# Six-axis robot for tending presses

**Who needs it and why**
- Press shops that load and unload sheet panels of up to 100 kg by hand or with fixed transfer gear.
- They want one floor-standing robot that serves stacks and presses on every side.

**Load and reach**
- 100 kg, with its centre up to 250 mm ahead of the tool face and 200 mm off its middle; 2.5 kN at the tool in an emergency stop.
- 3.2 m from the turning axis to the tool face, with the tool level, at any height from 1.5 to 2.5 m.
- Works all round, with no dead sector.

**Pace and accuracy**
- At least 90°/s on the three main axes and 170°/s on the three wrist axes.
- Returns to a point within 0.3 mm.

**Must fit**
- Tool face to ISO 9409-1-125-6-M10.
- Separate control cabinet on 400 V three-phase.
- Air, signals and fieldbus at the tool, with no lines hanging into the press.
- Floor space within 1.7 × 1.7 m; at most 2.5 t complete, for the shop crane.

**Surroundings and safety**
- 5 to 45 °C, oil mist and metal dust; wrist to IP65.
- ISO 10218-1. The arm holds when power fails, any one axis can be released by itself, and axes 1 to 3 have mechanical end stops.

**Service**
- Two fitters exchange the wrist on site within half a shift.

**Business**
- 150 a year.
- Build cost below €60,000 without the cabinet. Tooling must pay back at this volume.

**Open**
- Layout, materials, processes and suppliers.

# The design

## What 100 kg at 3.2 m asks of the joints

The load weighs 981 N. With its centre 535 mm ahead of axis 5 and 200 mm aside, its lever there is 571 mm, or 0.56 kN·m. An emergency stop raises this to 2.5 × 0.571 = 1.4 kN·m. Further back, the arm's own weight matters as much as the load: I estimate 125 kg for the wrist and 120 kg for the forearm with its motors.

## Keeping weight off the shoulder

| Question | Chosen | Rejected, at the brief's limits |
|---|---|---|
| Where does the elbow's drive sit? | On the shoulder line, through a crank and link | At the elbow. Axis 2 then holds the load (2.9 kN·m), wrist (3.0), forearm (1.5) and a 91 kg drive (1.0). Springs take off 1.7; 6.7 remains against 5.4 rated |
| Help for axis 2? | Coil-spring balancer | None: an estimated 6.1 kN·m against 5.4 |
| How high is the shoulder? | 2,015 mm, on an 835 mm pedestal | Robot on the floor: at 2.5 m height it reaches √(2.654² − 1.32²) + 0.74 = 3.04 m |
| Where are the wrist motors? | Behind the elbow | At the wrist: 31 kg × 9.81 × 1.66 m adds 0.5 kN·m to axis 3, and puts the motors in the press |
| Where is axis 1's gear pair? | Before the reducer | After it, on a 600 mm gear: 0.08 mm of backlash becomes 0.85 mm at the tool |

The upper arm is 1,080 mm long and the crank 430 mm. The link takes the forearm's moment straight to axis 3, so axis 2 feels the forearm only as a weight at the elbow. A counterweight on the link works against that moment.

A parallelogram must never lie flat. The elbow's range keeps crank and arm between 40.5° and 150.5°. At the worse end the link carries 3.8 / (0.43 × sin 150.5°) = 18 kN holding, and 64 kN at the drive's peak. That limit also keeps the arm from straightening: shoulder to wrist centre is 2.654 m at most.

The balancer pulls with 8.3 kN when the arm is level. Its lever is 208 mm, so it takes 1.7 kN·m off axis 2.

## Six drives, two motor types

One 9.4 kW motor serves axes 1 to 3 and one 3 kW motor axes 4 to 6. Two types keep buying and spares cheap. Each has a 24 V brake and an absolute encoder.

| Axis | Holding need, kN·m | Rated / peak, kN·m | Ratio | Speed | Motor, rpm |
|---|---|---|---|---|---|
| 1 | acceleration only | 4.0 / 10 | 4 × 37 | 120°/s | 2,960 |
| 2 | 4.3 | 5.4 / 13.5 | 160 | 110°/s | 2,930 |
| 3 | 3.8 | 5.4 / 13.5 | 160 | 120°/s | 3,200 |
| 4 | 0.56 + hand | 0.76 / 2.2 | 2.5 × 40 | 190°/s | 3,170 |
| 5 | 0.56 + hand | 0.74 / 2.15 | 2.5 × 40 | 190°/s | 3,170 |
| 6 | 0.20 | 0.50 / 1.25 | 75 | 250°/s | 3,125 |

The figures for axes 2 and 3 are estimates that allow for 50 kg of hoses and valves on the forearm. The main motor gives 30 N·m at 3,000 rpm, or 4.8 kN·m behind 160:1.

The cycloidal reducers bring their own main bearings. At the shoulder, a 6024 bearing between arm and crank lets both cheeks share the link's pull. Its outer ring slides, so the reducers alone fix the arm sideways.

## Three shafts through one forearm

Two tubes and a rod run inside one another to the wrist. Spur gears slow the tubes to 1,270 rpm. The rod runs at 3,125 rpm; unsupported over 1.45 m it would whirl near 1,000, so bearings steady it in the inner tube at two places, and the inner tube in the outer.

The splined ends enter the wrist 38, 32 and 26 mm before the flanges meet. The fitter can therefore find one set of teeth after another, and the wrist comes off whole.

The forearm is aluminium because iron would make it 2.7 times as heavy. Its tube is slimmest just behind the wrist flange: about 134 mm across with a 10 mm wall, or 112 cm³. In an emergency stop the 2.5 kN acts 0.93 m ahead of it: 2.3 kN·m and 21 MPa, besides the wrist's own share.

## Turning all round without tearing the leads

A fixed stop has width and would cost range. Here a lever on the column swings 30° either way against a buffer, so axis 1 gets its full ±180°. The post that it meets is soft S355 and bends in an overrun; it is then replaced.

The harness rises through a tube in axis 1 and is clamped 1,065 mm apart. At the stop it twists by 181° / 1.065 m = 170°/m, so I specify cable rated for 180°/m. Nine of its leads then run on through the upper arm and loop over the elbow, clear of the press.

## What 150 a year allows

| Pieces | Material | Process and what it asks |
|---|---|---|
| Base, column, upper arm, crank, link, wrist housing, tilt body | ductile iron | sand casting; 1.5° draft, 3 mm left on machined faces |
| Counterweight | cast iron | sand casting, cored to cast sound |
| Forearm, motor plates, wrist cheek and cover | aluminium A356 | sand casting, T6 |
| Pedestal | structural steel S355 | cut, rolled and welded; top seats milled afterwards |
| Link, elbow and anchor pins | alloy steel 42CrMo4 | turned, seats ground |
| Long shafts | alloy steel 42CrMo4 | sawn tube or bar; steps turned and ground, splines hobbed |
| Gears | case-hardening steel 16MnCr5 | turned, cut, hardened, flanks ground |
| Balancer housing | aluminium 6063-T6 | sawn extrusion |
| Yokes, harness bar | aluminium 6061-T6 | milled |

Sand patterns cost far less than permanent moulds for castings of this size; whether they pay back at this volume has still to be worked out. The cost aim also decides the pedestal: plate needs no pattern. One yoke serves five places and one large bevel gear serves two.

Motors, reducers, bearings, seals, buffers, plugs and the axis 1 oil unit are bought.

## Building it and getting back in

1. Weld the pedestal, with the yoke carrier in before the top plate. Screw on its yoke.
2. Join base, axis 1 reducer and column; bolt them down with eight M24 and fit motor 1.
3. Fit the axis 3 reducer, hoist arm and crank in together, then fit the rest of the shoulder drives.
4. Build forearm and wrist on the bench and pin them to the arm.
5. Add link, counterweight and balancer. Two jack screws hold the springs while the balancer goes on or off its pins.
6. Lay the harness. A hand hole in the pedestal gives access to the lowest clamp.

## Checked against the brief

- **100 kg and its offsets:** met on rated torque by estimate. Axis 5 keeps 0.18 kN·m for the hand's own weight, which takes roughly 60 kg × 9.81 × 0.13 m = 0.08.
- **2.5 kN emergency stop:** within the wrist drives' peak torque; castings to be tested.
- **3.2 m, level tool, 1.5 to 2.5 m high:** met; 3.34 m at the worst height. With the tool pointing straight down it is only 3.11 m, the price of keeping the linkage from lying flat.
- **All round:** met, ±180°.
- **Speeds:** met; the slowest are 110°/s and 190°/s. Motor 3 runs at 3,200 of its 3,300 rpm, so there is little more to gain.
- **0.3 mm:** to be tested. Axis 1's gear pair adds 0.08 / 138 / 37 × 3,200 = 0.05 mm, and the play of its pinion's splines 0.04 / 14 / 148 × 3,200 = 0.06 mm; the other joints' play and the reducers' lost motion must be added up before release.
- **Tool face:** met; six M10 on 125 mm, 80 mm pilot, 10 mm dowel hole.
- **400 V, separate cabinet:** met, through two connectors on the base.
- **Tool lines:** missed in part. Air, signals and fieldbus end at a socket above the elbow; so far the user must lead them on along the forearm, which has two clamp pads, and past the wrist. Before release, the robot must get its own lines from socket to tool, held so that they can't hang into the press. Their path and slack past the wrist have still to be worked out; they may cost some turn on axes 4 and 6.
- **Floor space:** met, 1,510 mm across.
- **Mass:** met by estimate. I budget 1.94 t, but the pieces as sized come to about 2.2 t; to be weighed.
- **5 to 45 °C, oil mist and dust, IP65:** to be tested. Lip seals and a membrane vent close the wrist.
- **ISO 10218-1:** to be assessed. Every motor has a brake, and a board releases each separately. That the arm holds when power fails isn't shown: the brakes' torque must still be specified, with at least 4,300 / 160 = 27 N·m for axis 2 and (560 + 80) / 100 = 6.4 N·m for axes 4 and 5.
- **End stops:** missed in part. They are fitted on axes 1 and 2 and the elbow, so axis 3 is stopped through the linkage. The elbow's buffers alone stop axis 3 only from an estimated 50°/s stretched and 80°/s folded; above that the brake must help. Before release, stronger buffers must stop it alone from 120°/s at full load without overloading the linkage; their stroke and force at each end have still to be worked out. They may cost some of the elbow's range, but at the stretched end 18° at most: 3.2 m of reach needs √(2.46² + 0.515²) = 2.51 m from shoulder to wrist centre. To be tested.
- **Wrist exchange:** to be tested; sixteen screws hold it.
- **150 a year:** the processes suit it.
- **€60,000:** not costed; quotes for castings, patterns, reducers and motors must settle this and the tooling's payback before release. Plate pedestal, sand castings, two motor types and repeated pieces serve it.

The harness has only 10°/m of twist in hand, so its clamps must stay where they are. An overrun that bends the post can take axis 1 an estimated 15° further, to 196° / 1.065 m = 184°/m, so the harness must be checked when the post is replaced.

The model doesn't yet show the two changes due before release: it still has the weaker elbow buffers and lacks the robot's own lines from socket to tool.

design.py (build123d, millimetres) builds the pieces and their assembly, and ends with product, the parts list, where each made piece names the folder of its shop programs. Its other words: bodies: what moves as one, the first standing still; joins: how the copies of a body hold; joints: a tree, each at 0 in the pose drawn; stops: copies that meet at the end of a range; loops: pins that close a linkage; couples: gears, screws, belts and cables; followers: pushed along until they touch; springs: their two ends; cables: drawn only; order: each copy with the way it comes from, and how far; show: about six seconds of the product at work; stands: false if it is held, hung or bolted down; mounted: what a wall, door or bench holds; pushed: stays until it is moved on; yearly: how many are made in a year; spec: the ratings, loads, sizes and flows of such a product; drives: what moves each axis; tools: tool points with their payload. Part 1 of 6:

FILE: design.py
"""Six-axis press-tending robot, 100 kg at 3.2 m, with a parallelogram elbow drive, on a welded pedestal.

Pieces of the arm lie with X along the link, Y across it in the arm's plane and Z along the joint axes, toward the balancer's side.
"""
import math
from collections import defaultdict
from functools import cache
from itertools import accumulate
from typing import NamedTuple

from build123d import *


# ---------------------------------------------------------------- axes and pose
FOOT = 835  # the seats on top of the pedestal
COLUMN_FOOT = 1354
SHOULDER_X, SHOULDER_Z = 455, 2015
UPPER_ARM, CRANK = 1080, 430
FOREARM, ELBOW_OFFSET, FLANGE = 1645, 250, 285
ARM_ANGLE, CRANK_ANGLE, FOREARM_ANGLE, TOOL_ANGLE = 13.5, 130, -59.3, -90  # from level
LINK_PLANE, BALANCER_PLANE = 135, 352
ANCHOR = 212  # the balancer's rear pivot above axis 2
REDUCTION = {1: 37, 2: 160, 3: 160, 4: 40, 5: 40, 6: 75}  # of the reducers

# ---------------------------------------------------------------- shop standards
DRAFT = 1.5
STOCK = 3  # left on a casting where it is machined
LEAD_IN = 0.5
K5, PRESS, FIRM, SLIP = 0.011, 0.02, 0.07, 0.04  # on a shaft's diameter: over for ball bearings, for roller bearings, for bushes and pins; under for pilots
N7, G7 = 0.015, 0.03  # on a bore: under for a bearing's outer ring that is pressed in; over for one that slides
H7, H6 = 0.025, 0.015  # a pilot that centres a drive: its seat is over, and it is under
EASY = 0.16  # the play of a large milled pilot
PITCH = {3: 0.5, 4: 0.7, 5: 0.8, 6: 1, 8: 1.25, 10: 1.5, 12: 1.75, 16: 2, 24: 3}
TAP_DRILL = {3: 2.5, 4: 3.3, 5: 4.2, 6: 5, 8: 6.8, 10: 8.5, 12: 10.2, 16: 14, 24: 21}
CLEAR = {3: 3.4, 4: 4.5, 5: 5.5, 6: 6.6, 8: 9, 10: 11, 12: 13.5, 16: 17.5, 24: 25}
HEAD = {3: 5.5, 4: 7, 5: 8.5, 6: 10, 8: 13, 10: 16, 12: 18, 16: 24}
SOCKET = {3: 2.5, 4: 3, 5: 4, 6: 5, 8: 6, 10: 8, 12: 10, 16: 14}
WASHER_6 = (6.4, 12, 1.6)
DRILL_POINT = 118
TOOLING_HOLE = 7  # holds a large casting on the machine's table
# Where a round dowel or a pilot centres a piece, a diamond pin clocks it: its two lands stand across the line between them, so their distance may be 0.1 off.
# It has the form of DIN 6321 C: its shank is pressed in up to the shoulder, and its head is shut in by a blind hole
DIAMOND_D, DIAMOND_HEAD, DIAMOND_TAPER, DIAMOND_LAND, DIAMOND_WAIST, DIAMOND_PLAY = 8, 10, 3.2, 1.8, 7, 0.05
DIAMOND_SHANK_D, DIAMOND_SHANK = 6, 9


class Key(NamedTuple):
    """A parallel key to DIN 6885, with the depths of its seat in the shaft and its way in the hub."""
    width: float
    height: float
    length: float
    seat: float
    way: float


class Splines(NamedTuple):
    """Involute splines, centred on their flanks; they have the teeth of a gear unless told otherwise. play is the hub's, along the pitch circle."""
    module: float
    teeth: int
    shift: float = 0
    pressure: float = 20
    addendum: float = 1
    dedendum: float = 1.25
    play: float = 0.04

    def across(self, height):
        return self.module * (self.teeth + 2 * (self.shift + height))

    @property
    def tip_d(self):
        return round(self.across(self.addendum), 2)

    @property
    def root_d(self):
        return round(self.across(-self.dedendum), 2)

    @property
    def bore(self):
        return round(self.across(-0.45), 1)

    @property
    def size(self):
        """Over the floors of the hub's ways."""
        return round(self.across(self.addendum + 0.1), 1)


class Gear(NamedTuple):
    module: float
    teeth: int
    width: float

    @property
    def pitch_d(self):
        return self.module * self.teeth

    @property
    def tip_d(self):
        return self.module * (self.teeth + 2)


class Mitre(NamedTuple):
    """A straight bevel gear of 45 degrees; back and front are its faces' distances from the apex."""
    module: float
    teeth: int
    back: float
    front: float
    bore: float
    key: Key
    hub: tuple = ()  # diameter, length
    seat: tuple = ()  # diameter and depth of a bearing's seat in its front face


class Bearing(NamedTuple):
    kind: str
    bore: float
    outside: float
    width: float
    grams: int


class Circlip(NamedTuple):
    """To DIN 471 on a shaft and DIN 472 in a bore; band is its radial width."""
    thickness: float
    groove: float
    groove_width: float
    band: float


class Spring(NamedTuple):
    """rear and front are the heights of the steps that its ends stand on."""
    wire: float
    outside: float
    active_coils: int
    free: float
    hand: str
    rear: float = 0
    front: float = 0


class Block(NamedTuple):
    """A polyurethane buffer on a steel plate; pitch is that of its two screws, whose heads lie on the plate."""
    length: float
    width: float
    height: float
    pitch: float
    plate: float = 5

    @property
    def screws(self):
        return grid((-self.pitch / 2, self.pitch / 2), (0,))


class Plug(NamedTuple):
    name: str
    thread: float
    pitch: float
    outside: float


class Motor(NamedTuple):
    """A servo motor's catalogue sizes; lengths are those of stator, brake and encoder cap."""
    square: float
    lengths: tuple
    flange: float
    pilot: float
    bolt_circle: float
    bolt: int
    shaft: float
    shaft_length: float
    drive: Key | Splines
    plugs: tuple  # power, encoder


class Turned(NamedTuple):
    """A round piece along Z: steps of (diameter, length) outside and inside, both from z = start."""
    outside: list
    inside: list = ()
    start: float = 0
    edge: float = LEAD_IN

    @property
    def end(self):
        return self.start + sum(length for _, length in self.outside)


class Cut(NamedTuple):
    """A machined feature. Each place lies on the surface, with its Z out of the metal."""
    kind: str
    places: list
    size: float | tuple
    depth: float
    inner: float = 0  # what is open already, or what stays standing
    thread: float = 0  # length of a blind thread


SMALL_KEY, LOW_KEY, WRIST_KEY = Key(5, 5, 12, 3, 2.3), Key(8, 5, 16, 3.1, 2), Key(8, 7, 36, 4, 3.3)  # only in hubs that are shrunk on
# Every hub that slides is splined and packed with molybdenum grease; at peak torque no flank bears more than 15 MPa
MAIN_SPLINES = Splines(2, 14, 0.45, 30, 0.45, 0.6)  # DIN 5480, 32 x 2 x 14
SPLINES_4, SPLINES_5, SPLINES_6 = Splines(0.8, 79), Splines(0.8, 48, -0.125), Splines(0.8, 19)
GEAR_PRESSURE = 20
BACKLASH = 0.08  # of a mesh, half of it off each gear; the flanks are finished after hardening
MITRE_ADDENDUM, MITRE_DEDENDUM, MITRE_RIM = 1, 1.2, 1.6  # in modules
BEARINGS = {
    "32014": Bearing("tapered roller bearing", 70, 110, 25, 840),
    "32008": Bearing("tapered roller bearing", 40, 68, 19, 280),
    "22206": Bearing("sealed spherical roller bearing BS2-2206-2RS, the wide", 30, 62, 25, 340),
    "6024": Bearing("sealed ball bearing, clearance C4,", 120, 180, 28, 2150),
    "61816": Bearing("sealed ball bearing, clearance C3,", 80, 100, 10, 150),
    "61910": Bearing("sealed ball bearing, clearance C3,", 50, 72, 12, 140),
    "6006": Bearing("sealed ball bearing, clearance C3,", 30, 55, 13, 120),
    "61810": Bearing("sealed ball bearing, clearance C3,", 50, 65, 7, 52),
    "61808": Bearing("sealed ball bearing, clearance C3,", 40, 52, 7, 34),
    "61805": Bearing("sealed ball bearing, clearance C3,", 25, 37, 7, 22),
    "61803": Bearing("sealed ball bearing, clearance C3,", 17, 26, 5, 8),
    "6202": Bearing("sealed ball bearing, clearance C3,", 15, 35, 11, 45),
    "6002": Bearing("sealed ball bearing, clearance C3,", 15, 32, 9, 30),
}
CIRCLIPS = {15: Circlip(1, 14.3, 1.1, 2.2), 17: Circlip(1, 16.2, 1.1, 2.3), 35: Circlip(1.5, 37, 1.6, 3.4), 40: Circlip(1.75, 37.5, 1.85, 4.4),
            62: Circlip(2, 65, 2.15, 5.5), 72: Circlip(2.5, 75, 2.65, 6.4)}
SEALS = {110: (130, 12, 75), 80: (100, 10, 45), 75: (95, 10, 42), 55: (72, 8, 23), 50: (68, 8, 22), 48: (62, 7, 15), 35: (47, 7, 10), 17: (28, 7, 5)}  # bore: outside, width, grams
MAIN_PLUG, WRIST_PLUG, ENCODER_PLUG = Plug("Main motor plug", 40, 1.5, 46), Plug("Motor plug", 23, 1, 28), Plug("Encoder plug", 17, 1, 21)
MAIN_MOTOR = Motor(202, (265, 75, 26), 22, 180, 215, 12, 35, 44, MAIN_SPLINES, (MAIN_PLUG, ENCODER_PLUG))
WRIST_MOTOR = Motor(126, (170, 55, 16), 12, 110, 130, 8, 24, 50, WRIST_KEY, (WRIST_PLUG, ENCODER_PLUG))
SHAFT_SHOULDER = 4  # a motor's shaft steps up by this much, this far ahead of its flange
SHAFT_LAND = 12  # the plain length behind a main motor's splines
GAUGE_PIN = 6  # each axis is zeroed by a gauge whose pins enter a reamed hole on either side of the joint
WAYS = {"+X": (1, 0, 0), "-X": (-1, 0, 0), "+Y": (0, 1, 0), "-Y": (0, -1, 0), "+Z": (0, 0, 1), "-Z": (0, 0, -1)}


# ---------------------------------------------------------------- patterns and machined features
def polar(radius, angle, centre=(0, 0)):
    return centre[0] + radius * math.cos(math.radians(angle)), centre[1] + radius * math.sin(math.radians(angle))


def bolt_circle(diameter, count, first=0, centre=(0, 0)):
    return [polar(diameter / 2, first + 360 * k / count, centre) for k in range(count)]


def grid(us, vs):
    return [(u, v) for u in us for v in vs]


def on(way, level, spots=((0, 0),)):
    """Places on the face that looks that way at that level; a spot gives the other two coordinates, in the order x, y, z."""
    k = "XYZ".index(way[1])
    return [Plane((*s[:k], level, *s[k:]), x_dir=WAYS["+Y" if k == 0 else "+X"], z_dir=WAYS[way]).location for s in spots]


def faced(places, size, height=STOCK + 1, inner=0):
    """Clears a circle, or a rectangle of (length, width, corner radius), down to the places."""
    return Cut("face", [p * Pos(0, 0, height) for p in places], size, height, inner)


def pocket(places, size, depth):
    return Cut("pocket", places, size, depth)


def bored(places, diameter, depth, cored=0):
    """A seat with a lead-in."""
    return Cut("bore", places, diameter, depth, cored)


def bearing_seat(places, code, depth, cored):
    return bored(places, BEARINGS[code].outside - N7, depth, cored)


def sliding_seat(places, code, cored):
    """For a bearing that comes in on its shaft, and is pushed home by hand."""
    return bored(places, BEARINGS[code].outside + G7, BEARINGS[code].width, cored)


def unit_seat(places, pilot, depth, cored=0):
    """For the pilot of a bought reducer or motor: the seat is larger by what a milled bore of that size scatters."""
    return bored(places, round(pilot + 0.08 + pilot / 5000, 2), depth, cored)


def close_seat(places, pilot, depth, cored):
    """For a pilot on the line of axes 2 and 3."""
    return bored(places, pilot + H7, depth, cored)


def circlip_groove(places, bore):
    """In a bore, beyond the bearing whose face lies at the places."""
    clip = CIRCLIPS[bore]
    return Cut("recess", [p * Pos(0, 0, clip.groove_width) for p in places], clip.groove, clip.groove_width, bore - 1)


def shrunk(shaft):
    """The ground bore of a keyed gear that is warmed and pushed on its shaft."""
    return round(shaft - shaft / 1500 - 0.005, 3)


def spigot(places, diameter, height, shoulder):
    """Leaves a pilot with a lead-in standing on a faced shoulder."""
    return Cut("spigot", places, shoulder, height, diameter)


def groove(places, inner, width, depth):
    return Cut("groove", places, inner + 2 * width, depth, inner)


def ring_groove(surface, floor, z, width):
    """A turned groove from z up, between the diameters of a round face and of the groove's floor."""
    beyond = surface + math.copysign(1, surface - floor)
    return groove(on("+Z", z + width), min(floor, beyond), abs(beyond - floor) / 2, width)


def drilled(places, diameter, depth):
    return Cut("drill", places, diameter, depth)


def reamed(places, diameter, depth):
    return Cut("ream", places, diameter, depth + 3, thread=depth)


def diamond_seat(places):
    return reamed(places, DIAMOND_SHANK_D, DIAMOND_SHANK)


def diamond_socket(places):
    return reamed(places, DIAMOND_D, DIAMOND_HEAD - DIAMOND_TAPER + 0.2)


def tapped(places, size, length):
    return Cut("tap", places, size, length + 3 * PITCH[size], thread=length)


def counterbored(places, screw, depth):
    return Cut("pocket", places, HEAD[screw] + 2, depth)


def key_seat(shaft, z, key):
    return pocket(on("+X", shaft / 2, [(0, z)]), (key.width, key.length, key.width / 2), key.seat)


def half_section(points):
    """The face through (radius, z) points, to be revolved about Z."""
    return Face(Wire.make_polygon([(r, 0, z) for r, z in points]))


def lathed(points):
    return Solid.revolve(half_section(points), 360, Axis.Z)


def cutter(cut):
    """What one place of a feature takes away."""
    if isinstance(cut.size, tuple):
        length, width, radius = cut.size
        return prism(oblong(-length / 2, length / 2, -width / 2, width / 2, radius), -cut.depth, 0)
    r, core, floor = cut.size / 2, cut.inner / 2, -cut.depth
    pilot = TAP_DRILL[cut.size] / 2 if cut.kind == "tap" else r
    point = [(pilot, floor), (0, floor - pilot / math.tan(math.radians(DRILL_POINT / 2)))]
    if cut.kind == "tap":
        return lathed([(0, 0), (r, 0), (r, -cut.thread), (pilot, -cut.thread), *point])
    if cut.kind in ("drill", "ream"):
        return lathed([(0, 0), (r, 0), *point])
    if cut.kind == "bore":
        return lathed([(0, 0), (r + LEAD_IN, 0), (r, -LEAD_IN), (r, floor), (0, floor)])
    if cut.kind == "spigot":
        return lathed([(core - LEAD_IN, 0), (r, 0), (r, floor), (core, floor), (core, -LEAD_IN)])
    return lathed([(core, 0), (r, 0), (r, floor), (core, floor)])


def machine(cuts):
    """Takes the named features off the part that is being built."""
    if cuts:
        add([tool for cut in cuts.values() for tool in cut.places * cutter(cut)], mode=Mode.SUBTRACT)


# ---------------------------------------------------------------- outlines and cast forms
def oblong(x0, x1, y0, y1, radius=0):
    return [(x0, y0, radius), (x1, y0, radius), (x1, y1, radius), (x0, y1, radius)]


def mirrored(half):
    """A whole outline from the corners on its +Y side."""
    return [*half, *((x, -y, r) for x, y, r in reversed(half) if y)]


def around(*circles):
    """The corners of the outline that wraps round (x, y, radius) circles, given anticlockwise."""
    def normal(a, b):
        return math.degrees(math.atan2(b[1] - a[1], b[0] - a[0]) - math.acos((a[2] - b[2]) / math.dist(a[:2], b[:2])))

    corners = []
    for k, (x, y, r) in enumerate(circles):
        first = normal(circles[k - 1], circles[k])
        quarter = (normal(circles[k], circles[(k + 1) % len(circles)]) - first) % 360 / 4
        corners += [(*polar(r / math.cos(math.radians(quarter)), first + n * quarter, (x, y)), r) for n in (1, 3)]
    return corners


def outline(corners, z=0, inset=0):
    """The face inside (x, y, radius) corners, given anticlockwise, moved in all round by inset."""
    bends = []
    for k, (x, y, radius) in enumerate(corners):
        come = (Vector(x, y) - Vector(*corners[k - 1][:2])).normalized()
        go = (Vector(*corners[(k + 1) % len(corners)][:2]) - Vector(x, y)).normalized()
        turn = math.atan2(come.cross(go).Z, come.dot(go))
        inward = Vector(0, 0, 1).cross(come + go).normalized()
        tip = Vector(x, y, z) + inward * (inset / math.cos(turn / 2))
        r = max(radius - inset * math.copysign(1, turn), 2) if radius else 0
        leg, rise = r * abs(math.tan(turn / 2)), math.copysign(r / math.cos(turn / 2) - r, turn)
        bends.append((tip - come * leg, tip + inward * rise, tip + go * leg))
    edges = []
    for (start, middle, end), following in zip(bends, bends[1:] + bends[:1]):
        if (end - start).length > 1e-6:
            edges.append(Edge.make_three_point_arc(start, middle, end))
        if (following[0] - end).length > 1e-6:
            edges.append(Edge.make_line(end, following[0]))
    return Face(Wire(edges))


def prism(corners, z0, z1, inset=0):
    return Solid.extrude(outline(corners, z0, inset), (0, 0, z1 - z0))


def lean(height):
    return abs(height) * math.tan(math.radians(DRAFT))


def slab(corners, z0, z1, edge=0, parting=None, inset=0):
    """A cast plate whose sides lean in from the parting, with its edges rounded."""
    parting = (z0 + z1) / 2 if parting is None else parting
    levels = sorted({z0, z1, min(max(parting, z0), z1)})
    solid = Solid.make_loft([outline(corners, z, inset + lean(z - parting)).outer_wire() for z in levels], ruled=True)
    rims = [e for e in solid.edges() for z in {z0, z1} - {parting} if abs(e.center().Z - z) < 1e-4]
    return solid.fillet(edge, rims) if edge else solid


def boss(centre, diameter, z0, z1, edge=0, parting=None):
    """A round cast boss that narrows away from the parting."""
    parting = (z0 + z1) / 2 if parting is None else min(max(parting, z0), z1)
    side = [(diameter / 2 - lean(z - parting), z, 0 if z == parting else edge) for z in sorted({z0, z1, parting})]
    return Pos(*centre) * spun([(0, z0, 0), *side, (0, z1, 0)])


def spun(corners):
    """A body of revolution about Z through (radius, z, fillet) corners."""
    return Solid.revolve(Plane.XZ * outline(corners), 360, Axis.Z)


def lofted(sections, ruled=False):
    return Solid.make_loft([s.outer_wire() for s in sections], ruled)


def between(first, last, share):
    """Corners that lie that share of the way from one outline to another."""
    return [tuple(a + (b - a) * share for a, b in zip(p, q)) for p, q in zip(first, last)]


ALONG_X = Plane.YZ.location  # its x, y, z are the piece's Y, Z, X
ALONG_Y = Plane.ZX.location  # its x, y, z are the piece's Z, X, Y
OVER = Rot(180, 0, 0)


# ---------------------------------------------------------------- round pieces and teeth
def stepped(steps, start, edge, side):
    """(radius, z) points along steps, with each open edge chamfered; side is 1 outside and -1 in a bore."""
    ends, points = list(accumulate((length for _, length in steps), initial=start)), []
    for k, (d, _) in enumerate(steps):
        for z, other, way in ((ends[k], k - 1, 1), (ends[k + 1], k + 1, -1)):
            drop = side * (d - steps[other][0]) / 2 if 0 <= other < len(steps) else edge
            c = min(edge, drop) if d and drop > 0.2 else 0
            points += [(d / 2 - side * c, z), (d / 2, z + way * c)][::way]
    return list(dict.fromkeys((round(r, 4), round(z, 4)) for r, z in points))


def contours(t):
    """The outer and the inner contour of a round piece, both with z rising."""
    return stepped(t.outside, t.start, t.edge, 1), stepped(t.inside or [(0, t.end - t.start)], t.start, t.edge, -1)


def section_of(t):
    outer, inner = contours(t)
    if len(inner) > 2 and inner[-1][0] == inner[-2][0] == 0 == inner[0][0]:
        inner = [inner[0], inner[-1]]
    return half_section(outer + inner[::-1])


def round_piece(t, cuts=None):
    with BuildPart() as piece:
        revolve(section_of(t), Axis.Z)
        machine(cuts or {})
    return piece.part


def plate_piece(corners, thickness, cuts):
    with BuildPart() as piece:
        extrude(outline(corners), thickness, dir=(0, 0, 1))
        machine(cuts)
    return piece.part


def centres(gear, mate):
    return (gear.pitch_d + mate.pitch_d) / 2


def involute(angle):
    return math.tan(angle) - angle


def flank_point(radius, module, teeth, pressure, width):
    """On the involute flank of a gap that lies about the X axis and has that width along the pitch circle."""
    pitch, angle = module * teeth / 2, math.radians(pressure)
    local = math.acos(min(pitch * math.cos(angle) / radius, 1))
    return polar(radius, math.degrees(width / (2 * pitch) - involute(angle) + involute(local)))


def gear_flank(module, teeth, dedendum, addendum):
    """Points from root to tip; below the base circle the flank is radial."""
    root, tip, base = (module * v for v in (teeth / 2 - dedendum, teeth / 2 + addendum, teeth / 2 * math.cos(math.radians(GEAR_PRESSURE))))
    start = base if base > root + 0.1 else root
    radii = [root] * (start > root) + [start + (tip - start) * share for share in (0, 0.11, 0.3, 0.62, 1)]
    return [flank_point(r, module, teeth, GEAR_PRESSURE, (math.pi * module + BACKLASH) / 2) for r in radii]


def gap_face(flank, beyond=0):
    """The gap between two teeth, about the X axis, from the points of one flank: arcs through three at a time, after a line if their number is even."""
    points, first = [Vector(*p) for p in flank], 1 - len(flank) % 2
    side = [Edge.make_line(*points[:2])] * first + [Edge.make_three_point_arc(*points[k:k + 3]) for k in range(first, len(points) - 1, 2)]
    end = points[-1] + Vector(beyond, 0)
    if beyond:
        side.append(Edge.make_line(points[-1], end))
    return Face(Wire([*side, *(edge.mirror(Plane.XZ) for edge in side), *(Edge.make_line(p, (p.X, -p.Y)) for p in (points[0], end))]))


def spline_radii(s):
    return [size / 2 for size in (s.bore - 0.2, (2 * s.bore + s.size) / 3, s.size)]


def spline_tooth(s):
    """A shaft's tooth, along the pitch circle."""
    return s.module * (math.pi / 2 + 2 * s.shift * math.tan(math.radians(s.pressure)))


def shaft_splines(s, z0, z1):
    """The gaps that leave a shaft's teeth standing, one of them on +X."""
    gap = gap_face([flank_point(r, s.module, s.teeth, s.pressure, math.pi * s.module - spline_tooth(s)) for r in (s.root_d / 2, *spline_radii(s))], 1)
    return [Solid.extrude(Pos(0, 0, z0) * Rot(0, 0, 360 * (k + 0.5) / s.teeth) * gap, (0, 0, z1 - z0)) for k in range(s.teeth)]


def hub_flank(s):
    """The lower flank of the way in a hub that takes the shaft's tooth on +X."""
    return [flank_point(r, s.module, s.teeth, s.pressure, -spline_tooth(s) - s.play) for r in spline_radii(s)]


def hub_splines(s, z0, z1):
    way = gap_face(hub_flank(s))
    return [Solid.extrude(Pos(0, 0, z0) * Rot(0, 0, 360 * k / s.teeth) * way, (0, 0, z1 - z0)) for k in range(s.teeth)]


def splined_piece(t, ways, cuts=None):
    with BuildPart() as piece:
        revolve(section_of(t), Axis.Z)
        add(ways, mode=Mode.SUBTRACT)
        machine(cuts or {})
    return piece.part


def keyway(bore, key, z0, z1):
    return prism(oblong(0, bore / 2 + key.way, -key.width / 2, key.width / 2), z0, z1)


def shaft_seat(blank):
    """The narrowest step of a bore: its diameter, start and end."""
    ends = list(accumulate((length for _, length in blank.inside), initial=blank.start))
    return min((size, ends[k], ends[k + 1]) for k, (size, _) in enumerate(blank.inside))


def spur_gear(blank, gear, drive=None, cuts=None):
    """Teeth from z = 0 up, one of them on +X, as the keyway is; drive is the key or the splines in its bore."""
    gap = gap_face(gear_flank(gear.module, gear.teeth, 1.25, 1.05), 1)
    bore, z0, z1 = shaft_seat(blank)
    with BuildPart() as piece:
        revolve(section_of(blank), Axis.Z)
        extrude([Rot(0, 0, 360 * (k + 0.5) / gear.teeth) * gap for k in range(gear.teeth)], gear.width, dir=(0, 0, 1), mode=Mode.SUBTRACT)
        if drive:
            add(keyway(bore, drive, z0, z1) if isinstance(drive, Key) else hub_splines(drive, z0, z1), mode=Mode.SUBTRACT)
        machine(cuts or {})
    return piece.part


def mitre_heel(g):
    """The plane that touches the back cone on +X, with its origin on the axis."""
    return Plane((0, 0, g.back - g.module * g.teeth), x_dir=(1, 0, 1), z_dir=(-1, 0, 1))


def mitre_flank(g):
    """A flank in that plane."""
    return gear_flank(g.module, g.teeth * math.sqrt(2), MITRE_DEDENDUM, MITRE_ADDENDUM + 0.1)


def mitre_contours(g):
    pitch, top = g.module * g.teeth / 2, g.back - g.front
    rim, tip = ((pitch + rise * g.module / math.sqrt(2), g.back - pitch + rise * g.module / math.sqrt(2)) for rise in (-MITRE_RIM, MITRE_ADDENDUM))
    hub = stepped([g.hub, (2 * rim[0], rim[1])], 0, LEAD_IN, 1)[:-2] if g.hub else [(rim[0] - LEAD_IN, 0), (rim[0], LEAD_IN)]
    bore = [(g.bore, top - g.seat[1]), g.seat] if g.seat else [(g.bore, top)]
    return [*hub, rim, tip, (tip[0] * g.front / (g.back - tip[1]), top)], stepped(bore, 0, LEAD_IN, -1)


def mitre_gear(g, cuts=None):
    outer, inner = mitre_contours(g)
    heel = mitre_heel(g) * gap_face(mitre_flank(g), 1)
    gap = lofted([heel.scale(share, about=(0, 0, g.back)) for share in (1.03, 0.55)], ruled=True)
    with BuildPart() as piece:
        revolve(half_section(outer + inner[::-1]), Axis.Z)
        add([Rot(0, 0, 360 * (k + 0.5) / g.teeth) * gap for k in range(g.teeth)], mode=Mode.SUBTRACT)
        add(keyway(g.bore, g.key, 0, g.back), mode=Mode.SUBTRACT)
        machine(cuts or {})
    return piece.part


# ================================================================ pedestal
PEDESTAL_X = -110  # its centre lies behind axis 1
FLOOR_D, FLOOR_BORE, FLOOR_T, ANCHORS, RIM_NOTCH = 1510, 1160, 30, 16, 4
DRUM_D, DRUM_T, DRUM_GAP = 1206, 10, 1
TOP_D, TOP_BORE, TOP_T = 1198, 540, 35
TOP_SEAT = TOP_T - STOCK
DRUM_H = FOOT - FLOOR_T - TOP_SEAT
YOKE_SCREWS, HARNESS_WAY = grid((0,), (-80, 80)), (84, 96, 20)  # wherever a yoke clamps the harness
HARNESS_WINDOW = oblong(*(side * size / 2 for size in HARNESS_WAY[:2] for side in (-1, 1)), HARNESS_WAY[2])
# A strip across the drum carries the yoke from which the harness rises along axis 1; a hand hole in the far side leads to it
YOKE_CARRIER_TOP, YOKE_CARRIER_WIDTH, YOKE_CARRIER_T = 400, 130, 10
HAND_HOLE, HAND_HOLE_ANGLE, HAND_HOLE_Z, HAND_HOLE_EDGE = (300, 240, 15), 60, 530, 0.3  # its size is taken on the flat plate, and its height from the drum's foot
FOOT_BOLTS = [(x, side * y) for x, y in ((-508, 325), (-440, 335), (368, 250), (418, 185)) for side in (1, -1)]
FOOT_DOWELS = [(-505, 265), (-505, -265)]
FLOOR_CUTS = {"holes for M24 anchors": drilled(on("+Z", FLOOR_T, bolt_circle(1400, ANCHORS)), CLEAR[24], FLOOR_T + 1)}
TOP_CUTS = {  # cut after welding, so that the base stands on one plane
    "tooling holes": drilled(on("+Z", TOP_T, bolt_circle(TOP_BORE + 40, 6)), TOOLING_HOLE, TOP_T + 1),
    "front seats": faced(on("+Z", TOP_SEAT, grid((349 - PEDESTAL_X,), (-197, 197))), (266, 220, 12), STOCK),
    "rear seats": faced(on("+Z", TOP_SEAT, grid((-457 - PEDESTAL_X,), (-277, 277))), (196, 214, 12), STOCK),
    "base bolts": tapped(on("+Z", TOP_SEAT, [(x - PEDESTAL_X, y) for x, y in FOOT_BOLTS]), 24, TOP_SEAT + 6),
    "dowel holes": reamed(on("+Z", TOP_SEAT, [(x - PEDESTAL_X, y) for x, y in FOOT_DOWELS]), 16, 20),
}
YOKE_CARRIER_CUTS = {
    "harness window": pocket(on("+Z", YOKE_CARRIER_T), HARNESS_WAY, YOKE_CARRIER_T),
    "yoke screws": tapped(on("+Z", YOKE_CARRIER_T, YOKE_SCREWS), 6, YOKE_CARRIER_T + 2),
}


def floor_outline():
    with BuildSketch() as ring:
        Circle(FLOOR_D / 2)
        Circle(FLOOR_BORE / 2, mode=Mode.SUBTRACT)
        with PolarLocations(FLOOR_D / 2, ANCHORS, 180 / ANCHORS):
            Circle(RIM_NOTCH, mode=Mode.SUBTRACT)
    return ring.sketch


def make_floor_flange():
    with BuildPart() as flange:
        extrude(floor_outline(), FLOOR_T)
        machine(FLOOR_CUTS)
    return flange.part


def hand_hole():
    """It is cut before the plate is rolled, so its sides point to the drum's centre."""
    width, height, radius = HAND_HOLE
    spread = math.tan(width / (DRUM_D - DRUM_T))
    mouths = [outline(oblong(-r * spread, r * spread, -height / 2, height / 2, radius), r) for r in (DRUM_D / 2 - 4 * DRUM_T, DRUM_D / 2 + DRUM_T)]
    return Pos(0, 0, HAND_HOLE_Z) * Rot(0, 0, HAND_HOLE_ANGLE) * ALONG_X * lofted(mouths, ruled=True)


def make_pedestal_drum():
    with BuildPart() as drum:
        with BuildSketch():
            Circle(DRUM_D / 2)
            Circle(DRUM_D / 2 - DRUM_T, mode=Mode.SUBTRACT)
            with Locations((0, DRUM_D / 2)):
                Rectangle(DRUM_GAP, 3 * DRUM_T, mode=Mode.SUBTRACT)  # root gap of the welded seam
        extrude(amount=DRUM_H)
        add(hand_hole(), mode=Mode.SUBTRACT)
        chamfer([edge for wall in drum.faces() for rim in wall.inner_wires() for edge in rim.edges()], HAND_HOLE_EDGE)
    return drum.part


def yoke_carrier_outline():
    """With its origin on axis 1; its ends follow the drum's wall."""
    with BuildSketch() as strip:
        Rectangle(YOKE_CARRIER_WIDTH, DRUM_D)
        with Locations((PEDESTAL_X, 0)):
            Circle(DRUM_D / 2 - DRUM_T, mode=Mode.INTERSECT)
    return strip.sketch


def make_yoke_carrier():
    with BuildPart() as carrier:
        extrude(yoke_carrier_outline(), YOKE_CARRIER_T)
        machine(YOKE_CARRIER_CUTS)
    return carrier.part


def make_top_plate():
    return round_piece(Turned([(TOP_D, TOP_T)], [(TOP_BORE, TOP_T)], edge=0), TOP_CUTS)


# ================================================================ base and axis 1
BASE_WALL = 8
BASE_SKIRT_Z, BASE_NECK_Z, BASE_TOP = 14, 372, 485
BASE_NECK_D, BASE_FLANGE_D, BASE_FLANGE_T = 548, 740, 18
BASE_SKIRT = mirrored([(468, 135, 60), (235, 228, 150), (-385, 372, 45), (-425, 170, 80)])
BASE_CROWN = mirrored([(255, 106, 230), (106, 250, 230), (-120, 262, 230), (-258, 106, 230)])
BASE_FLARE = [(BASE_SKIRT_Z, 0), (100, 0.17), (190, 0.38), (285, 0.65), (BASE_NECK_Z + 8, 1)]  # height, share of the way from skirt to crown
FOOT_T, FOOT_SEAT = 52, 40
FRONT_FOOT = [(300, 150, 10), (430, 92, 10), (478, 112, 25), (450, 215, 120), (372, 304, 35), (318, 262, 20), (222, 222, 6)]
REAR_FOOT = [(-550, 175, 10), (-400, 175, 10), (-365, 345, 10), (-392, 378, 15), (-550, 378, 45)]
BUTTRESS = [(16, 450, 24, 100), (150, 412, 22, 86), (260, 346, 20, 62), (345, 268, 18, 30)]  # height, reach, half width at the ridge and at the root
BUTTRESS_ANGLE, BUTTRESS_ROOT = 43, 215
BEAD, BEAD_D = [(-364, 331, 30), (-326, 307, 150), (-262, 276, 270), (-178, 228, 385)], 76  # a rounded rib from each rear foot up to the neck
SWELL_AT, SWELL_R, SWELL_Z = (20, 72), 200, 326  # the neck's rounded foot runs on down the flat sides
PANEL_X, PANEL_Z = -600, 165
CABLE_BOX = [(PANEL_X, BASE_SKIRT_Z + 2, 0), (-150, BASE_SKIRT_Z + 2, 0), (-150, 440, 0), (-405, 440, 15), (-420, 315, 80), (PANEL_X, 308, 12)]
CABLE_BOX_PLAN = [(-640, -250, 0), (-190, -170, 0), (-190, 170, 0), (-640, 250, 0)]
CABLE_BOX_ROOM = [(-700, -30, 0), (-200, -30, 0), (-200, 345, 0), (-290, 345, 0), (-290, 422, 0), (-700, 422, 0)]
PANEL_WINDOW = oblong(-160, 160, PANEL_Z - 95, PANEL_Z + 95, 20)
PANEL_SCREWS = grid((-178, 178), (-105, 0, 105))
STOP_LUG = [(-480, -130, 20), (-325, -165, 0), (-325, 165, 0), (-480, 130, 20)]
# The stop block is a round bar of ductile steel that stands in a socket at the bottom of a well; the column's stop lever strikes its top from either side.
# It stays straight under the drive's peak torque (25 kN). In an overrun it bends at about 65 kN, which limits the load on lever, pin and castings,
# and takes the 6.2 kJ of rated load, full reach and full speed in 36 degrees, 15 degrees of axis 1. It is then replaced, with the buffer
STOP_X, STOP_BLOCK_D, STOP_SOCKET, STOP_FREE, WELL_FLOOR = -402, 50, 80, 156, 375
STOP_WELL, STOP_BOSS, STOP_COLLAR = oblong(-440, -372, -112, 112, 16), oblong(-442, -360, -55, 55), 4
STOP_SCREW_Z = WELL_FLOOR - 20
STOP_RIB = [(STOP_X - 6, 275, 3), (STOP_X + 6, 275, 3), (STOP_X + 6, 430, 0), (-436, 430, 0), (-436, 340, 0), (STOP_X - 6, 340, 4)]  # x, z: from the socket to both side walls
GAUGE_1_ANGLE, RIM_PAD_R, RIM_PAD_SPAN = 246, 377, (238, 284)  # the pad on the flange's rim carries the gauge hole of axis 1
PUMP_PAD_Y, PUMP_SCREWS = 290, grid((80, 120), (235, 315))
PUMP_AT, COOLER_AT, PUMP_WAYS = (245, 398), (235, 397), [(100, 262), (100, 288), (128, 275)]
# Axis 1 runs in an oil bath that stands up to its gears. The oil unit is a closed, flooded loop, so nothing drains when it stops:
# it feeds the recess under the carrier, and the oil rises round the cable tube, spills over the gears, sinks through the reducer and leaves by the carrier's drain
OIL_PORTS, PORT_UNDER, HOSE_NIPPLE, OIL_WAY = [(0, 83), (104, 0)], 417, 20, 8  # feed and return
SWITCH_AT, SWITCH_SCREWS, SWITCH_H = Rot(0, 0, 228) * Pos(478, 0, BASE_TOP - 0.5), grid((0,), (-48, 48)), 68
SWITCH_WAYS = [SWITCH_AT * Pos(0, -24), SWITCH_AT * on("+X", -204, [(-24, -88)])[0]]
CARRIER_1, CASE_1, FLANGE_1, HOLLOW_1 = 340, 400, 485, 138  # diameters of the axis 1 reducer
SEAT_1, HEIGHT_1, FLANGE_1_TOP, FLANGE_1_T = 435, 142, 115, 30
CARRIER_1_BOLTS, CASE_1_BOLTS = bolt_circle(290, 12, 15), bolt_circle(450, 20, 9)
DECK_UNDER, DECK_TOP = 412, 437
DECK_RIB, DECK_RIB_T, DECK_RIBS = [(174, 420, 0), (174, 408, 0), (295, 350, 0), (295, 420, 0)], 12, 8  # radius, z
BULKHEAD_AT, BULKHEAD_T = Plane((-432, 0, 115), x_dir=(0, 0, -1), z_dir=(-1, 0, 0)).location, 12
TUBE_SCREWS = bolt_circle(134, 4, 45)
STOP_RING_BORE, STOP_RING_T, NOTCH_DEPTH, NOTCHES = 660, 30, 16, 18
STOP_RING_CIRCLE = 712
STOP_RING_SCREWS = bolt_circle(STOP_RING_CIRCLE, NOTCHES, 16)
STOP_RING_HOLDS = bolt_circle(700, 6, 6)
BASE_HOLDS = bolt_circle(440, 4)
BASE_CUTS = {
    "tooling and drain holes": drilled(on("+Z", DECK_TOP, BASE_HOLDS), TOOLING_HOLE, 24),
    "front soles": faced(on("-Z", 0, grid((350,), (-200, 200))), (290, 245, 12)),
    "rear soles": faced(on("-Z", 0, grid((-458,), (-277, 277))), (215, 235, 12)),
    "bolt seat under the deck": faced(on("-Z", DECK_UNDER), 336, inner=246),
    "flange face": faced(on("+Z", BASE_TOP), BASE_FLANGE_D + 10, inner=500),
    "stop lug face": faced(on("+Z", BASE_TOP, [(-408, 0)]), (170, 350, 12)),
    "deck face": faced(on("+Z", SEAT_1 + 5), 380, inner=310),
    "reducer seat": unit_seat(on("+Z", SEAT_1 + 5), CARRIER_1, 5, 90),
    "cable tube seat": bored(on("+Z", SEAT_1), 106, 22, 98),
    "bolt seats": pocket(on("+Z", FOOT_T, FOOT_BOLTS), 54, FOOT_T - FOOT_SEAT),
    "foot bolts": drilled(on("+Z", FOOT_SEAT, FOOT_BOLTS), CLEAR[24], FOOT_SEAT + 1),
    "dowel holes": reamed(on("-Z", 0, FOOT_DOWELS), 16, 22),
    "reducer bolts": drilled(on("+Z", SEAT_1, CARRIER_1_BOLTS), CLEAR[16], 25),
    "cable tube screws": tapped(on("+Z", SEAT_1, TUBE_SCREWS), 6, 10),
    "stop ring screws": tapped(on("+Z", BASE_TOP, STOP_RING_SCREWS), 10, BASE_FLANGE_T + 4),
    "stop block socket": drilled(on("+Z", WELL_FLOOR, [(STOP_X, 0)]), STOP_BLOCK_D, STOP_SOCKET),
    "stop block screw": tapped(on("-X", STOP_BOSS[0][0], [(0, STOP_SCREW_Z)]), 8, 19),
    "gauge hole": reamed([Rot(0, 0, GAUGE_1_ANGLE) * p for p in on("+X", RIM_PAD_R, [(0, BASE_TOP - 12)])], GAUGE_PIN, 8),
    "yoke screws": tapped([BULKHEAD_AT * Pos(*s) for s in YOKE_SCREWS], 6, BULKHEAD_T + 3),
    "panel screws": tapped(on("-X", PANEL_X, [(y, PANEL_Z + z) for y, z in PANEL_SCREWS]), 6, BASE_WALL + 3),
    "pump lead and hoses": drilled(on("+Y", PUMP_PAD_Y, PUMP_WAYS), 12, 80),
    "oil ports": tapped(on("+Z", SEAT_1, OIL_PORTS), 8, SEAT_1 - PORT_UNDER + 3),
    "switch lead": drilled(SWITCH_WAYS, 10, 20),
    "switch screws": tapped([SWITCH_AT * Pos(*s) for s in SWITCH_SCREWS], 6, 19),
    "pump screws": tapped(on("+Y", PUMP_PAD_Y, PUMP_SCREWS), 8, 19),
}


def flared(inset=0):
    rows = [(-20, -0.08)] * bool(inset) + BASE_FLARE[bool(inset):]
    return lofted([outline(between(BASE_SKIRT, BASE_CROWN, share), z, inset) for z, share in rows])


def buttresses(inset=0):
    rows = [(-20, *BUTTRESS[0][1:]), *BUTTRESS[1:-1]] if inset else BUTTRESS
    buttress = lofted([outline(mirrored([(reach, ridge, 17), (BUTTRESS_ROOT, root, 0)]), z, inset) for z, reach, ridge, root in rows])
    return [Rot(0, 0, side * BUTTRESS_ANGLE) * buttress for side in (1, -1)]


def cable_box(inset=0):
    side = [(x, z - 4 * inset * (z < 50), r) for x, z, r in CABLE_BOX]
    return (Plane.XZ * prism(side, -300, 300, inset)) & slab(CABLE_BOX_PLAN, -30, 460, parting=-30, inset=inset)


@cache
def base_skin():
    neck, rim, under, top = BASE_NECK_D / 2, BASE_FLANGE_D / 2, BASE_TOP - BASE_FLANGE_T, BASE_TOP + STOCK
    swell = spun([(0, SWELL_Z - 12, 0), (SWELL_R - 24, SWELL_Z - 12, 0), (SWELL_R + 8, SWELL_Z + 14, 30), (SWELL_R - 8, BASE_NECK_Z + 12, 0), (0, BASE_NECK_Z + 12, 0)])
    with BuildPart() as skin:
        add(flared())
        add(spun([(0, BASE_NECK_Z - 22, 0), (neck - 30, BASE_NECK_Z - 22, 0), (neck, BASE_NECK_Z, 15), (neck, under, 12), (rim, under, 4), (rim, top, 0), (0, top, 0)]))
        add(cable_box())
        extrude(outline(STOP_LUG, under), top - under, dir=(0, 0, 1))
        add(prism(STOP_WELL, WELL_FLOOR - STOP_COLLAR, top + 1), mode=Mode.SUBTRACT)
        add(prism(STOP_BOSS, WELL_FLOOR - STOP_SOCKET, WELL_FLOOR))
        revolve(Rot(0, 0, RIM_PAD_SPAN[0]) * (Plane.XZ * outline(oblong(rim - 6, RIM_PAD_R, under - 8, BASE_TOP - 1, 2))), Axis.Z, RIM_PAD_SPAN[1] - RIM_PAD_SPAN[0])
        for foot in (FRONT_FOOT, REAR_FOOT):
            pad = slab(foot, -STOCK, FOOT_T, 4, parting=-STOCK)
            add([pad, pad.mirror(Plane.XZ)])
        add(buttresses())
        for side in (1, -1):
            add(Solid.make_loft([Pos(x, side * y, z) * Wire.make_circle(BEAD_D / 2) for x, y, z in BEAD]))
            add(Pos(SWELL_AT[0], side * SWELL_AT[1]) * swell)
        add([SWITCH_AT * slab(oblong(-141, 22, -66, 66, 12), -16, 0, parting=0), SWITCH_AT * (Plane.XZ * slab([(-214, -95, 0), (0, -70, 30), (17, -10, 0), (-214, -10, 0)], -9, 9))])
        add(ALONG_Y * prism(oblong(215, 335, 65, 165, 15), 200, PUMP_PAD_Y))
    return skin.part


@cache
def base_room():
    bore = BASE_NECK_D / 2 - 14
    with BuildPart() as room:
        add(flared(BASE_WALL + 1))
        add(buttresses(BASE_WALL + 2))
        add(spun([(0, 376, 0), (bore - 5, 376, 0), (bore, 386, 8), (bore, 416, 10), (172, 416, 5), (164, DECK_UNDER - STOCK, 0), (127, DECK_UNDER - STOCK, 0), (119, PORT_UNDER, 5),
                  (50, PORT_UNDER, 0), (50, SEAT_1 + STOCK, 0), (160, SEAT_1 + STOCK, 0), (164, SEAT_1 + 5 + STOCK, 0), (182, SEAT_1 + 5 + STOCK, 0), (192, DECK_TOP, 8),
                  (bore, DECK_TOP, 10), (bore, 520, 0), (0, 520, 0)]))
        add(cable_box(BASE_WALL) & Plane.XZ * prism(CABLE_BOX_ROOM, -300, 300))
        add(ALONG_X * prism(PANEL_WINDOW, PANEL_X - 20, PANEL_X + 20))
        add([Rot(0, 0, 360 * (k + 0.5) / DECK_RIBS) * (Plane.XZ * prism(DECK_RIB, -DECK_RIB_T / 2, DECK_RIB_T / 2)) for k in range(DECK_RIBS)], mode=Mode.SUBTRACT)
        add(BULKHEAD_AT * (prism(oblong(-58, 58, -260, 260), -BULKHEAD_T, 0) - prism(HARNESS_WINDOW, -20, 20)), mode=Mode.SUBTRACT)
        add([prism(STOP_WELL, WELL_FLOOR - STOP_COLLAR - BASE_WALL - 2, BASE_TOP, -BASE_WALL - 2), prism(STOP_BOSS, WELL_FLOOR - STOP_SOCKET - 24, WELL_FLOOR - 1),
             Plane.XZ * prism(STOP_RIB, -260, 260)], mode=Mode.SUBTRACT)
    return room.part


def make_base():
    with BuildPart() as base:
        add(base_skin())
        add(base_room(), mode=Mode.SUBTRACT)
        machine(BASE_CUTS)
    return base.part


STOP_RING_CUTS = {  # the notches take the optional stops that narrow axis 1
    "tooling holes": drilled(on("+Z", STOP_RING_T, STOP_RING_HOLDS), TOOLING_HOLE, STOP_RING_T + 1),
    "notches for stop blocks": pocket([Rot(0, 0, 16 + 360 * k / NOTCHES) * Pos(STOP_RING_CIRCLE / 2 + 8, 0, STOP_RING_T) for k in range(NOTCHES)], (44, 54, 11), NOTCH_DEPTH),
    "screw holes": drilled(on("+Z", STOP_RING_T - NOTCH_DEPTH, STOP_RING_SCREWS), CLEAR[10], STOP_RING_T - NOTCH_DEPTH + 1),
}
STOP_BLOCK = Turned([(STOP_BLOCK_D - EASY, STOP_SOCKET + STOP_FREE)], start=-STOP_SOCKET, edge=1)
CABLE_TUBE = Turned([(106 - EASY, 8), (150, 8), (110, 206)], [(96, 222)], start=-8, edge=1)
CABLE_TUBE_CUTS = {"screw holes": drilled(on("-Z", 0, TUBE_SCREWS), CLEAR[6], 9)}
CENTRE_GEAR, PINION_1 = Gear(3, 92, 24), Gear(3, 23, 30)
CENTRE_GEAR_Z, CENTRE_GEAR_SCREWS = 157, bolt_circle(156, 8)
CENTRE_BLANK = Turned([(CENTRE_GEAR.tip_d, CENTRE_GEAR.width)], [(136, CENTRE_GEAR.width)])
CENTRE_GEAR_CUTS = {
    "screw holes": drilled(on("+Z", CENTRE_GEAR.width, CENTRE_GEAR_SCREWS), CLEAR[8], CENTRE_GEAR.width + 1),
}
# The pinion is centred on the motor shaft's land and driven by its splines; the end screw draws it against the shoulder.
PINION_1_HUB, PINION_1_RECESS = 24, 13.5
PINION_1_BLANK = Turned([(PINION_1.tip_d, PINION_1.width), (56, PINION_1_HUB)],
                        [(40, PINION_1_RECESS), (MAIN_SPLINES.bore, PINION_1.width + PINION_1_HUB - PINION_1_RECESS - SHAFT_LAND - 1), (MAIN_MOTOR.shaft - N7, SHAFT_LAND + 1)])
PANEL, PANEL_T = oblong(-192, 192, -120, 120, 10), 4

CONNECTOR_SPOTS, CONNECTOR_WINDOW, CONNECTOR_SCREWS = grid((-80, 80), (-55,)), (112, 36, 3), grid((-65, 65), (-16, 16))
EARTH_SPOT, AIR_SPOT = (-135, 45), (115, 45)
BOARD_SIZE, BOARD_T, BOARD_SPOT, BOARD_HOLES, STANDOFF = (160, 96), 1.6, (-10, 34), grid((-75, 0, 75), (-43, 43)), 10
BOARD_POSTS = [(BOARD_SPOT[0] + x, BOARD_SPOT[1] + y) for x, y in BOARD_HOLES]
PANEL_CUTS = {
    "connector windows": pocket(on("+Z", PANEL_T, CONNECTOR_SPOTS), CONNECTOR_WINDOW, PANEL_T),
    "screw holes": pocket(on("+Z", PANEL_T, PANEL_SCREWS), CLEAR[6], PANEL_T),
    "connector screws": tapped(on("+Z", PANEL_T, [(x + u, y + v) for x, y in CONNECTOR_SPOTS for u, v in CONNECTOR_SCREWS]), 4, PANEL_T + 2),
    "earth screw": pocket(on("+Z", PANEL_T, [EARTH_SPOT]), CLEAR[6], PANEL_T),
    "air fitting": pocket(on("+Z", PANEL_T, [AIR_SPOT]), 16.5, PANEL_T),
    "standoff holes": drilled(on("+Z", PANEL_T, BOARD_POSTS), 4.2, PANEL_T + 1),
}


def make_stop_ring():
    return round_piece(Turned([(BASE_FLANGE_D, STOP_RING_T)], [(STOP_RING_BORE, STOP_RING_T)], edge=0), STOP_RING_CUTS)


def make_stop_block():
    return round_piece(STOP_BLOCK)


def make_cable_tube():
    return round_piece(CABLE_TUBE, CABLE_TUBE_CUTS)


def make_centre_gear():
    return spur_gear(CENTRE_BLANK, CENTRE_GEAR, cuts=CENTRE_GEAR_CUTS)


def make_axis_1_pinion():
    return spur_gear(PINION_1_BLANK, PINION_1, MAIN_SPLINES)


def make_connector_panel():
    return plate_piece(PANEL, PANEL_T, PANEL_CUTS)


def make_brake_board():
    with BuildPart() as board:
        with BuildSketch():
            Rectangle(*BOARD_SIZE)
            with Locations(*BOARD_HOLES):
                Circle(1.6, mode=Mode.SUBTRACT)
        extrude(amount=BOARD_T)
    return board.part


# ================================================================ column, with its origin under the drum on axis 1
AXIS_2 = (SHOULDER_X, SHOULDER_Z - COLUMN_FOOT)
# Each cheek is a closed box. Its inner wall runs down to the drum's web, and ribs tie it to the wall of the gear room
COLUMN_WALL, CHEEK_WALL, CHEEK_RIM = 11, 9, 19
CORE_WINDOWS, CORE_WINDOW_D, DRUM_RIBS = [(-20, 205), (230, 400)], 70, (-130, -45, 45, 130)
COLUMN_DRUM_D, COLUMN_DRUM_H = 644, 158
CHEEK_IN, CHEEK_OUT, CHEEK_FACE = 216, 275, 280
CHEEK = [(-274, 80, 0), (164, 80, 0), (683, 488, 226), (683, 889, 226), (285, 889, 226), (122, 490, 400)]
CHEEK_FLAT = 878  # it stands on these flats while the drum is milled
CHEEK_PLAN = [(110, -317, 317, 317, 312), (190, -300, 345, 313, 300), (270, -260, 470, 297, 285), (350, -200, 640, 282, 265), (430, -120, 820, 276, 240),
              (510, -60, 930, CHEEK_OUT, 220)]  # height, rear, front, half width, corner radius
NOSE = [(225, 70, 20), (300, 70, 20), (352, 165, 200), (442, 268, 300), (552, 358, 200), (642, 392, 20), (655, 452, 20), (500, 452, 20), (225, 165, 20)]
NOSE_SPAN = (-245, 40)
BRIDGE = [(520, 384, 8), (580, 376, 8), (641, 382, 8), (645, 450, 8), (520, 450, 8)]
# The arm's underside lands flat on the buffer, 1.5 degrees past its range. From full speed it squeezes the pad by 16 of its 40 mm (1.4 kJ with the fall);
# the screws stand beside the arm, on the ears of the buffer's plate, and the bridge is notched to clear it
BUFFER_AT = Pos(*AXIS_2) * Rot(0, 0, -8) * Plane((175, -215, -9), x_dir=(0, 0, 1), z_dir=(0, 1, 0)).location
BUFFER_PAD, BUFFER_PAD_T, BUFFER_EARS, BUFFER_PLATE_T = oblong(-115, 115, -33, 33, 6), 40, oblong(-168, 168, -16, 16, 6), 6
BUFFER_NOTCH, BUFFER_RELIEF, BUFFER_SCREWS = oblong(-150, 130, -110, 90), oblong(-150, 130, -130, -78), grid((-155, 155), (0,))
# Two like blocks stop the arm leaning back and the elbow folding. The first stands on a sloping ledge inside the far cheek, where the arm's lug meets it 1.5 degrees past the range
STOP_BUFFER = Block(120, 50, 68, 90, plate=8)
BACK_STOP_REACH, BACK_STOP_DROP, BACK_STOP_PLANE, LEDGE_SLOPE = 217, 52, -184, 6
LEDGE_AT = Pos(*AXIS_2) * Rot(0, 0, LEDGE_SLOPE) * Pos(-BACK_STOP_REACH, -BACK_STOP_DROP)
BACK_STOP_AT = LEDGE_AT * on("+Y", 0, [(0, BACK_STOP_PLANE)])[0]
LEDGE, LEDGE_H = oblong(-60, 60, -42, 0, 4), 51
LIFTING_EYE, CHEEK_LUG = (95, 544), (204, 718)
COLUMN_SEAT = SEAT_1 + FLANGE_1_TOP + FOOT - COLUMN_FOOT
GEAR_ROOF, MOTOR_DECK = 112, 128
MOTOR_1 = polar((CENTRE_GEAR.pitch_d + PINION_1.pitch_d) / 2, -15)  # x, z
CASE_2, FLANGE_2, OUTPUT_2, OUTPUT_FACE = 284, 325, 250, 154  # shoulder reducers
CHEEK_BORE, CHEEK_SEAT = 330, 240
GAUGE_RADIUS, GAUGE_ANGLES = 212, {"axis 2": 60, "axis 3": 150}
CASE_2_BOLTS, OUTPUT_2_BOLTS = bolt_circle(305, 16, 11.25), bolt_circle(200, 12, 15)
PLATE_SCREWS = [s for s in bolt_circle(368, 32) if s[1] < 180]
STRIP_X, STRIP_Z, STRIP_SCREWS, STRIP_CLAMP = 140, 308, (75, 125), 212
INDEX_X, INDEX_Z = -185, 284
STRIPS = [(INDEX_X, INDEX_Z), (STRIP_X, STRIP_Z), (STRIP_X, -STRIP_Z)]
TAG_Z, RATING_SCREWS, TAG_SCREWS = 326, grid((-70, 20), (128,)), grid((-20, 28), (76,))
DOG_X, DOG_SCREWS = -330, grid((106,), (-29, 29))
# The stop lever hangs at the front of the drum. The stop block swings it against a buffer, so axis 1 gets just past 180 degrees either way and no further.
STOP_FACE, STOP_PIVOT, STOP_PIN_D, STOP_PIN_SEAT, STOP_SWING, LEVER_T, ROUND_BUFFER_T = 340, 108, 30, 38, 30, 44, 14
LEVER_BUFFERS = [Pos(STOP_FACE + 36, STOP_PIVOT) * Rot(-side * STOP_SWING, 0, 0) * on(way, side * (LEVER_T / 2 + ROUND_BUFFER_T), [(0, -72)])[0]
                 for way, side in (("-Z", 1), ("+Z", -1))]
BUFFER_LUG, BUFFER_LUG_HALF = [(-110, -92, 0), (29, -30, 10), (29, 0, 3), (-110, 0, 0)], 31  # along the drum's radius, and behind the buffer
STOP_BACKING_R, STOP_BACKING_ANGLE = 290, 64  # the drum's wall is thicker behind the lugs
DRUM_PAD = oblong(-150, -40, 4, 40, 6)
YOKE_SEAT = MOTOR_DECK + 2
CHEEK_HOLDS = [CHEEK_LUG, polar(212, 120, AXIS_2), polar(212, 20, AXIS_2), polar(212, -35, AXIS_2)]
DRUM_HOLDS = [polar(280, a) for a in (25, 35, 45, *range(135, 226, 10), 315)]


def on_axis_2(spots=((0, 0),)):
    return [(AXIS_2[0] + x, AXIS_2[1] + y) for x, y in spots]


def motor_bolts(motor, centre=(0, 0)):
    return bolt_circle(motor.bolt_circle, 4, 45, centre)


def cheek_cuts(name, way, side):
    face, seat = side * CHEEK_FACE, side * CHEEK_SEAT
    return {
        f"{name} tooling holes": drilled(on(way, side * CHEEK_OUT, CHEEK_HOLDS), TOOLING_HOLE, CHEEK_OUT - CHEEK_IN + 1),
        f"{name} face": faced(on(way, face, on_axis_2()), 408, inner=310),
        f"{name} plate seat": close_seat(on(way, face, on_axis_2()), CHEEK_BORE, CHEEK_FACE - CHEEK_SEAT - STOCK - 1, CHEEK_BORE - 8),
        f"{name} reducer face": faced(on(way, seat, on_axis_2()), CHEEK_BORE - 2, inner=CASE_2 - 10),
        f"{name} reducer seat": close_seat(on(way, seat, on_axis_2()), CASE_2, CHEEK_SEAT - CHEEK_IN + 1, CASE_2 - 8),
        f"{name} reducer screws": tapped(on(way, seat, on_axis_2(CASE_2_BOLTS)), 12, CHEEK_SEAT - CHEEK_IN + 4),
        f"{name} plate screws": tapped(on(way, face, on_axis_2(PLATE_SCREWS)), 10, 19),
        f"{name} gauge hole": reamed(on(way, side * CHEEK_OUT, [polar(GAUGE_RADIUS, GAUGE_ANGLES[name], AXIS_2)]), GAUGE_PIN, CHEEK_OUT - CHEEK_IN + 1),
    }


COLUMN_CUTS = {
    **cheek_cuts("axis 3", "+Z", 1),
    **cheek_cuts("axis 2", "-Z", -1),
    "tooling and drain holes": drilled(on("-Y", 44, DRUM_HOLDS), TOOLING_HOLE, 16),
    "axis 1 face": faced(on("-Y", COLUMN_SEAT), FLANGE_1 + 25, inner=CASE_1 - 20),
    "axis 1 seat": unit_seat(on("-Y", COLUMN_SEAT), CASE_1, 29, CASE_1 - 8),
    "motor face": faced(on("+Y", MOTOR_DECK, [MOTOR_1]), (216, 204, 12)),
    "motor pilot": unit_seat(on("+Y", MOTOR_DECK, [MOTOR_1]), MAIN_MOTOR.pilot, 5, 80),
    "seal seat": bored(on("+Y", MOTOR_DECK - 2), 130, 12, 110),
    "axis 1 screws": tapped(on("-Y", COLUMN_SEAT, CASE_1_BOLTS), 12, 18),
    "motor screws": tapped(on("+Y", MOTOR_DECK, motor_bolts(MAIN_MOTOR, MOTOR_1)), 12, 21),
    "yoke screws": tapped(on("+Y", YOKE_SEAT, YOKE_SCREWS), 6, 10),
    "buffer screws": tapped([BUFFER_AT * Pos(*s) for s in BUFFER_SCREWS], 8, 18),
    "back stop screws": tapped([BACK_STOP_AT * Pos(*s) for s in STOP_BUFFER.screws], 8, 18),
    "strip screws": tapped([p for x, z in STRIPS for p in on("+Z" if z > 0 else "-Z", z, grid((x,), STRIP_SCREWS))], 6, 11),
    "rating plate screws": tapped(on("+Z", TAG_Z, RATING_SCREWS + TAG_SCREWS), 4, 8),
    "dog screws": tapped(on("-X", DOG_X, DOG_SCREWS), 8, 24),
    "stop buffer studs": tapped(LEVER_BUFFERS, 8, 14),
    "stop pin seat": reamed(on("+X", STOP_FACE, [(STOP_PIVOT, 0)]), STOP_PIN_D, STOP_PIN_SEAT + 12),
    "axis 1 gauge hole": reamed([Rot(0, GAUGE_1_ANGLE, 0) * p for p in on("+X", COLUMN_DRUM_D / 2 + 5, [(22, 0)])], GAUGE_PIN, 8),
    "oil filler": tapped(on("+Y", MOTOR_DECK - 2, [(-165, 0)]), 16, 19),
}


def cheek_envelope(inset=0):
    """The column's sides: round like the drum below, flat at the shoulder."""
    plans = [outline(oblong(-half, half, rear, front, r), y, inset) for y, rear, front, half, r in CHEEK_PLAN]
    return ALONG_Y * (lofted(plans) + Solid.extrude(plans[-1], (0, 0, 420)))
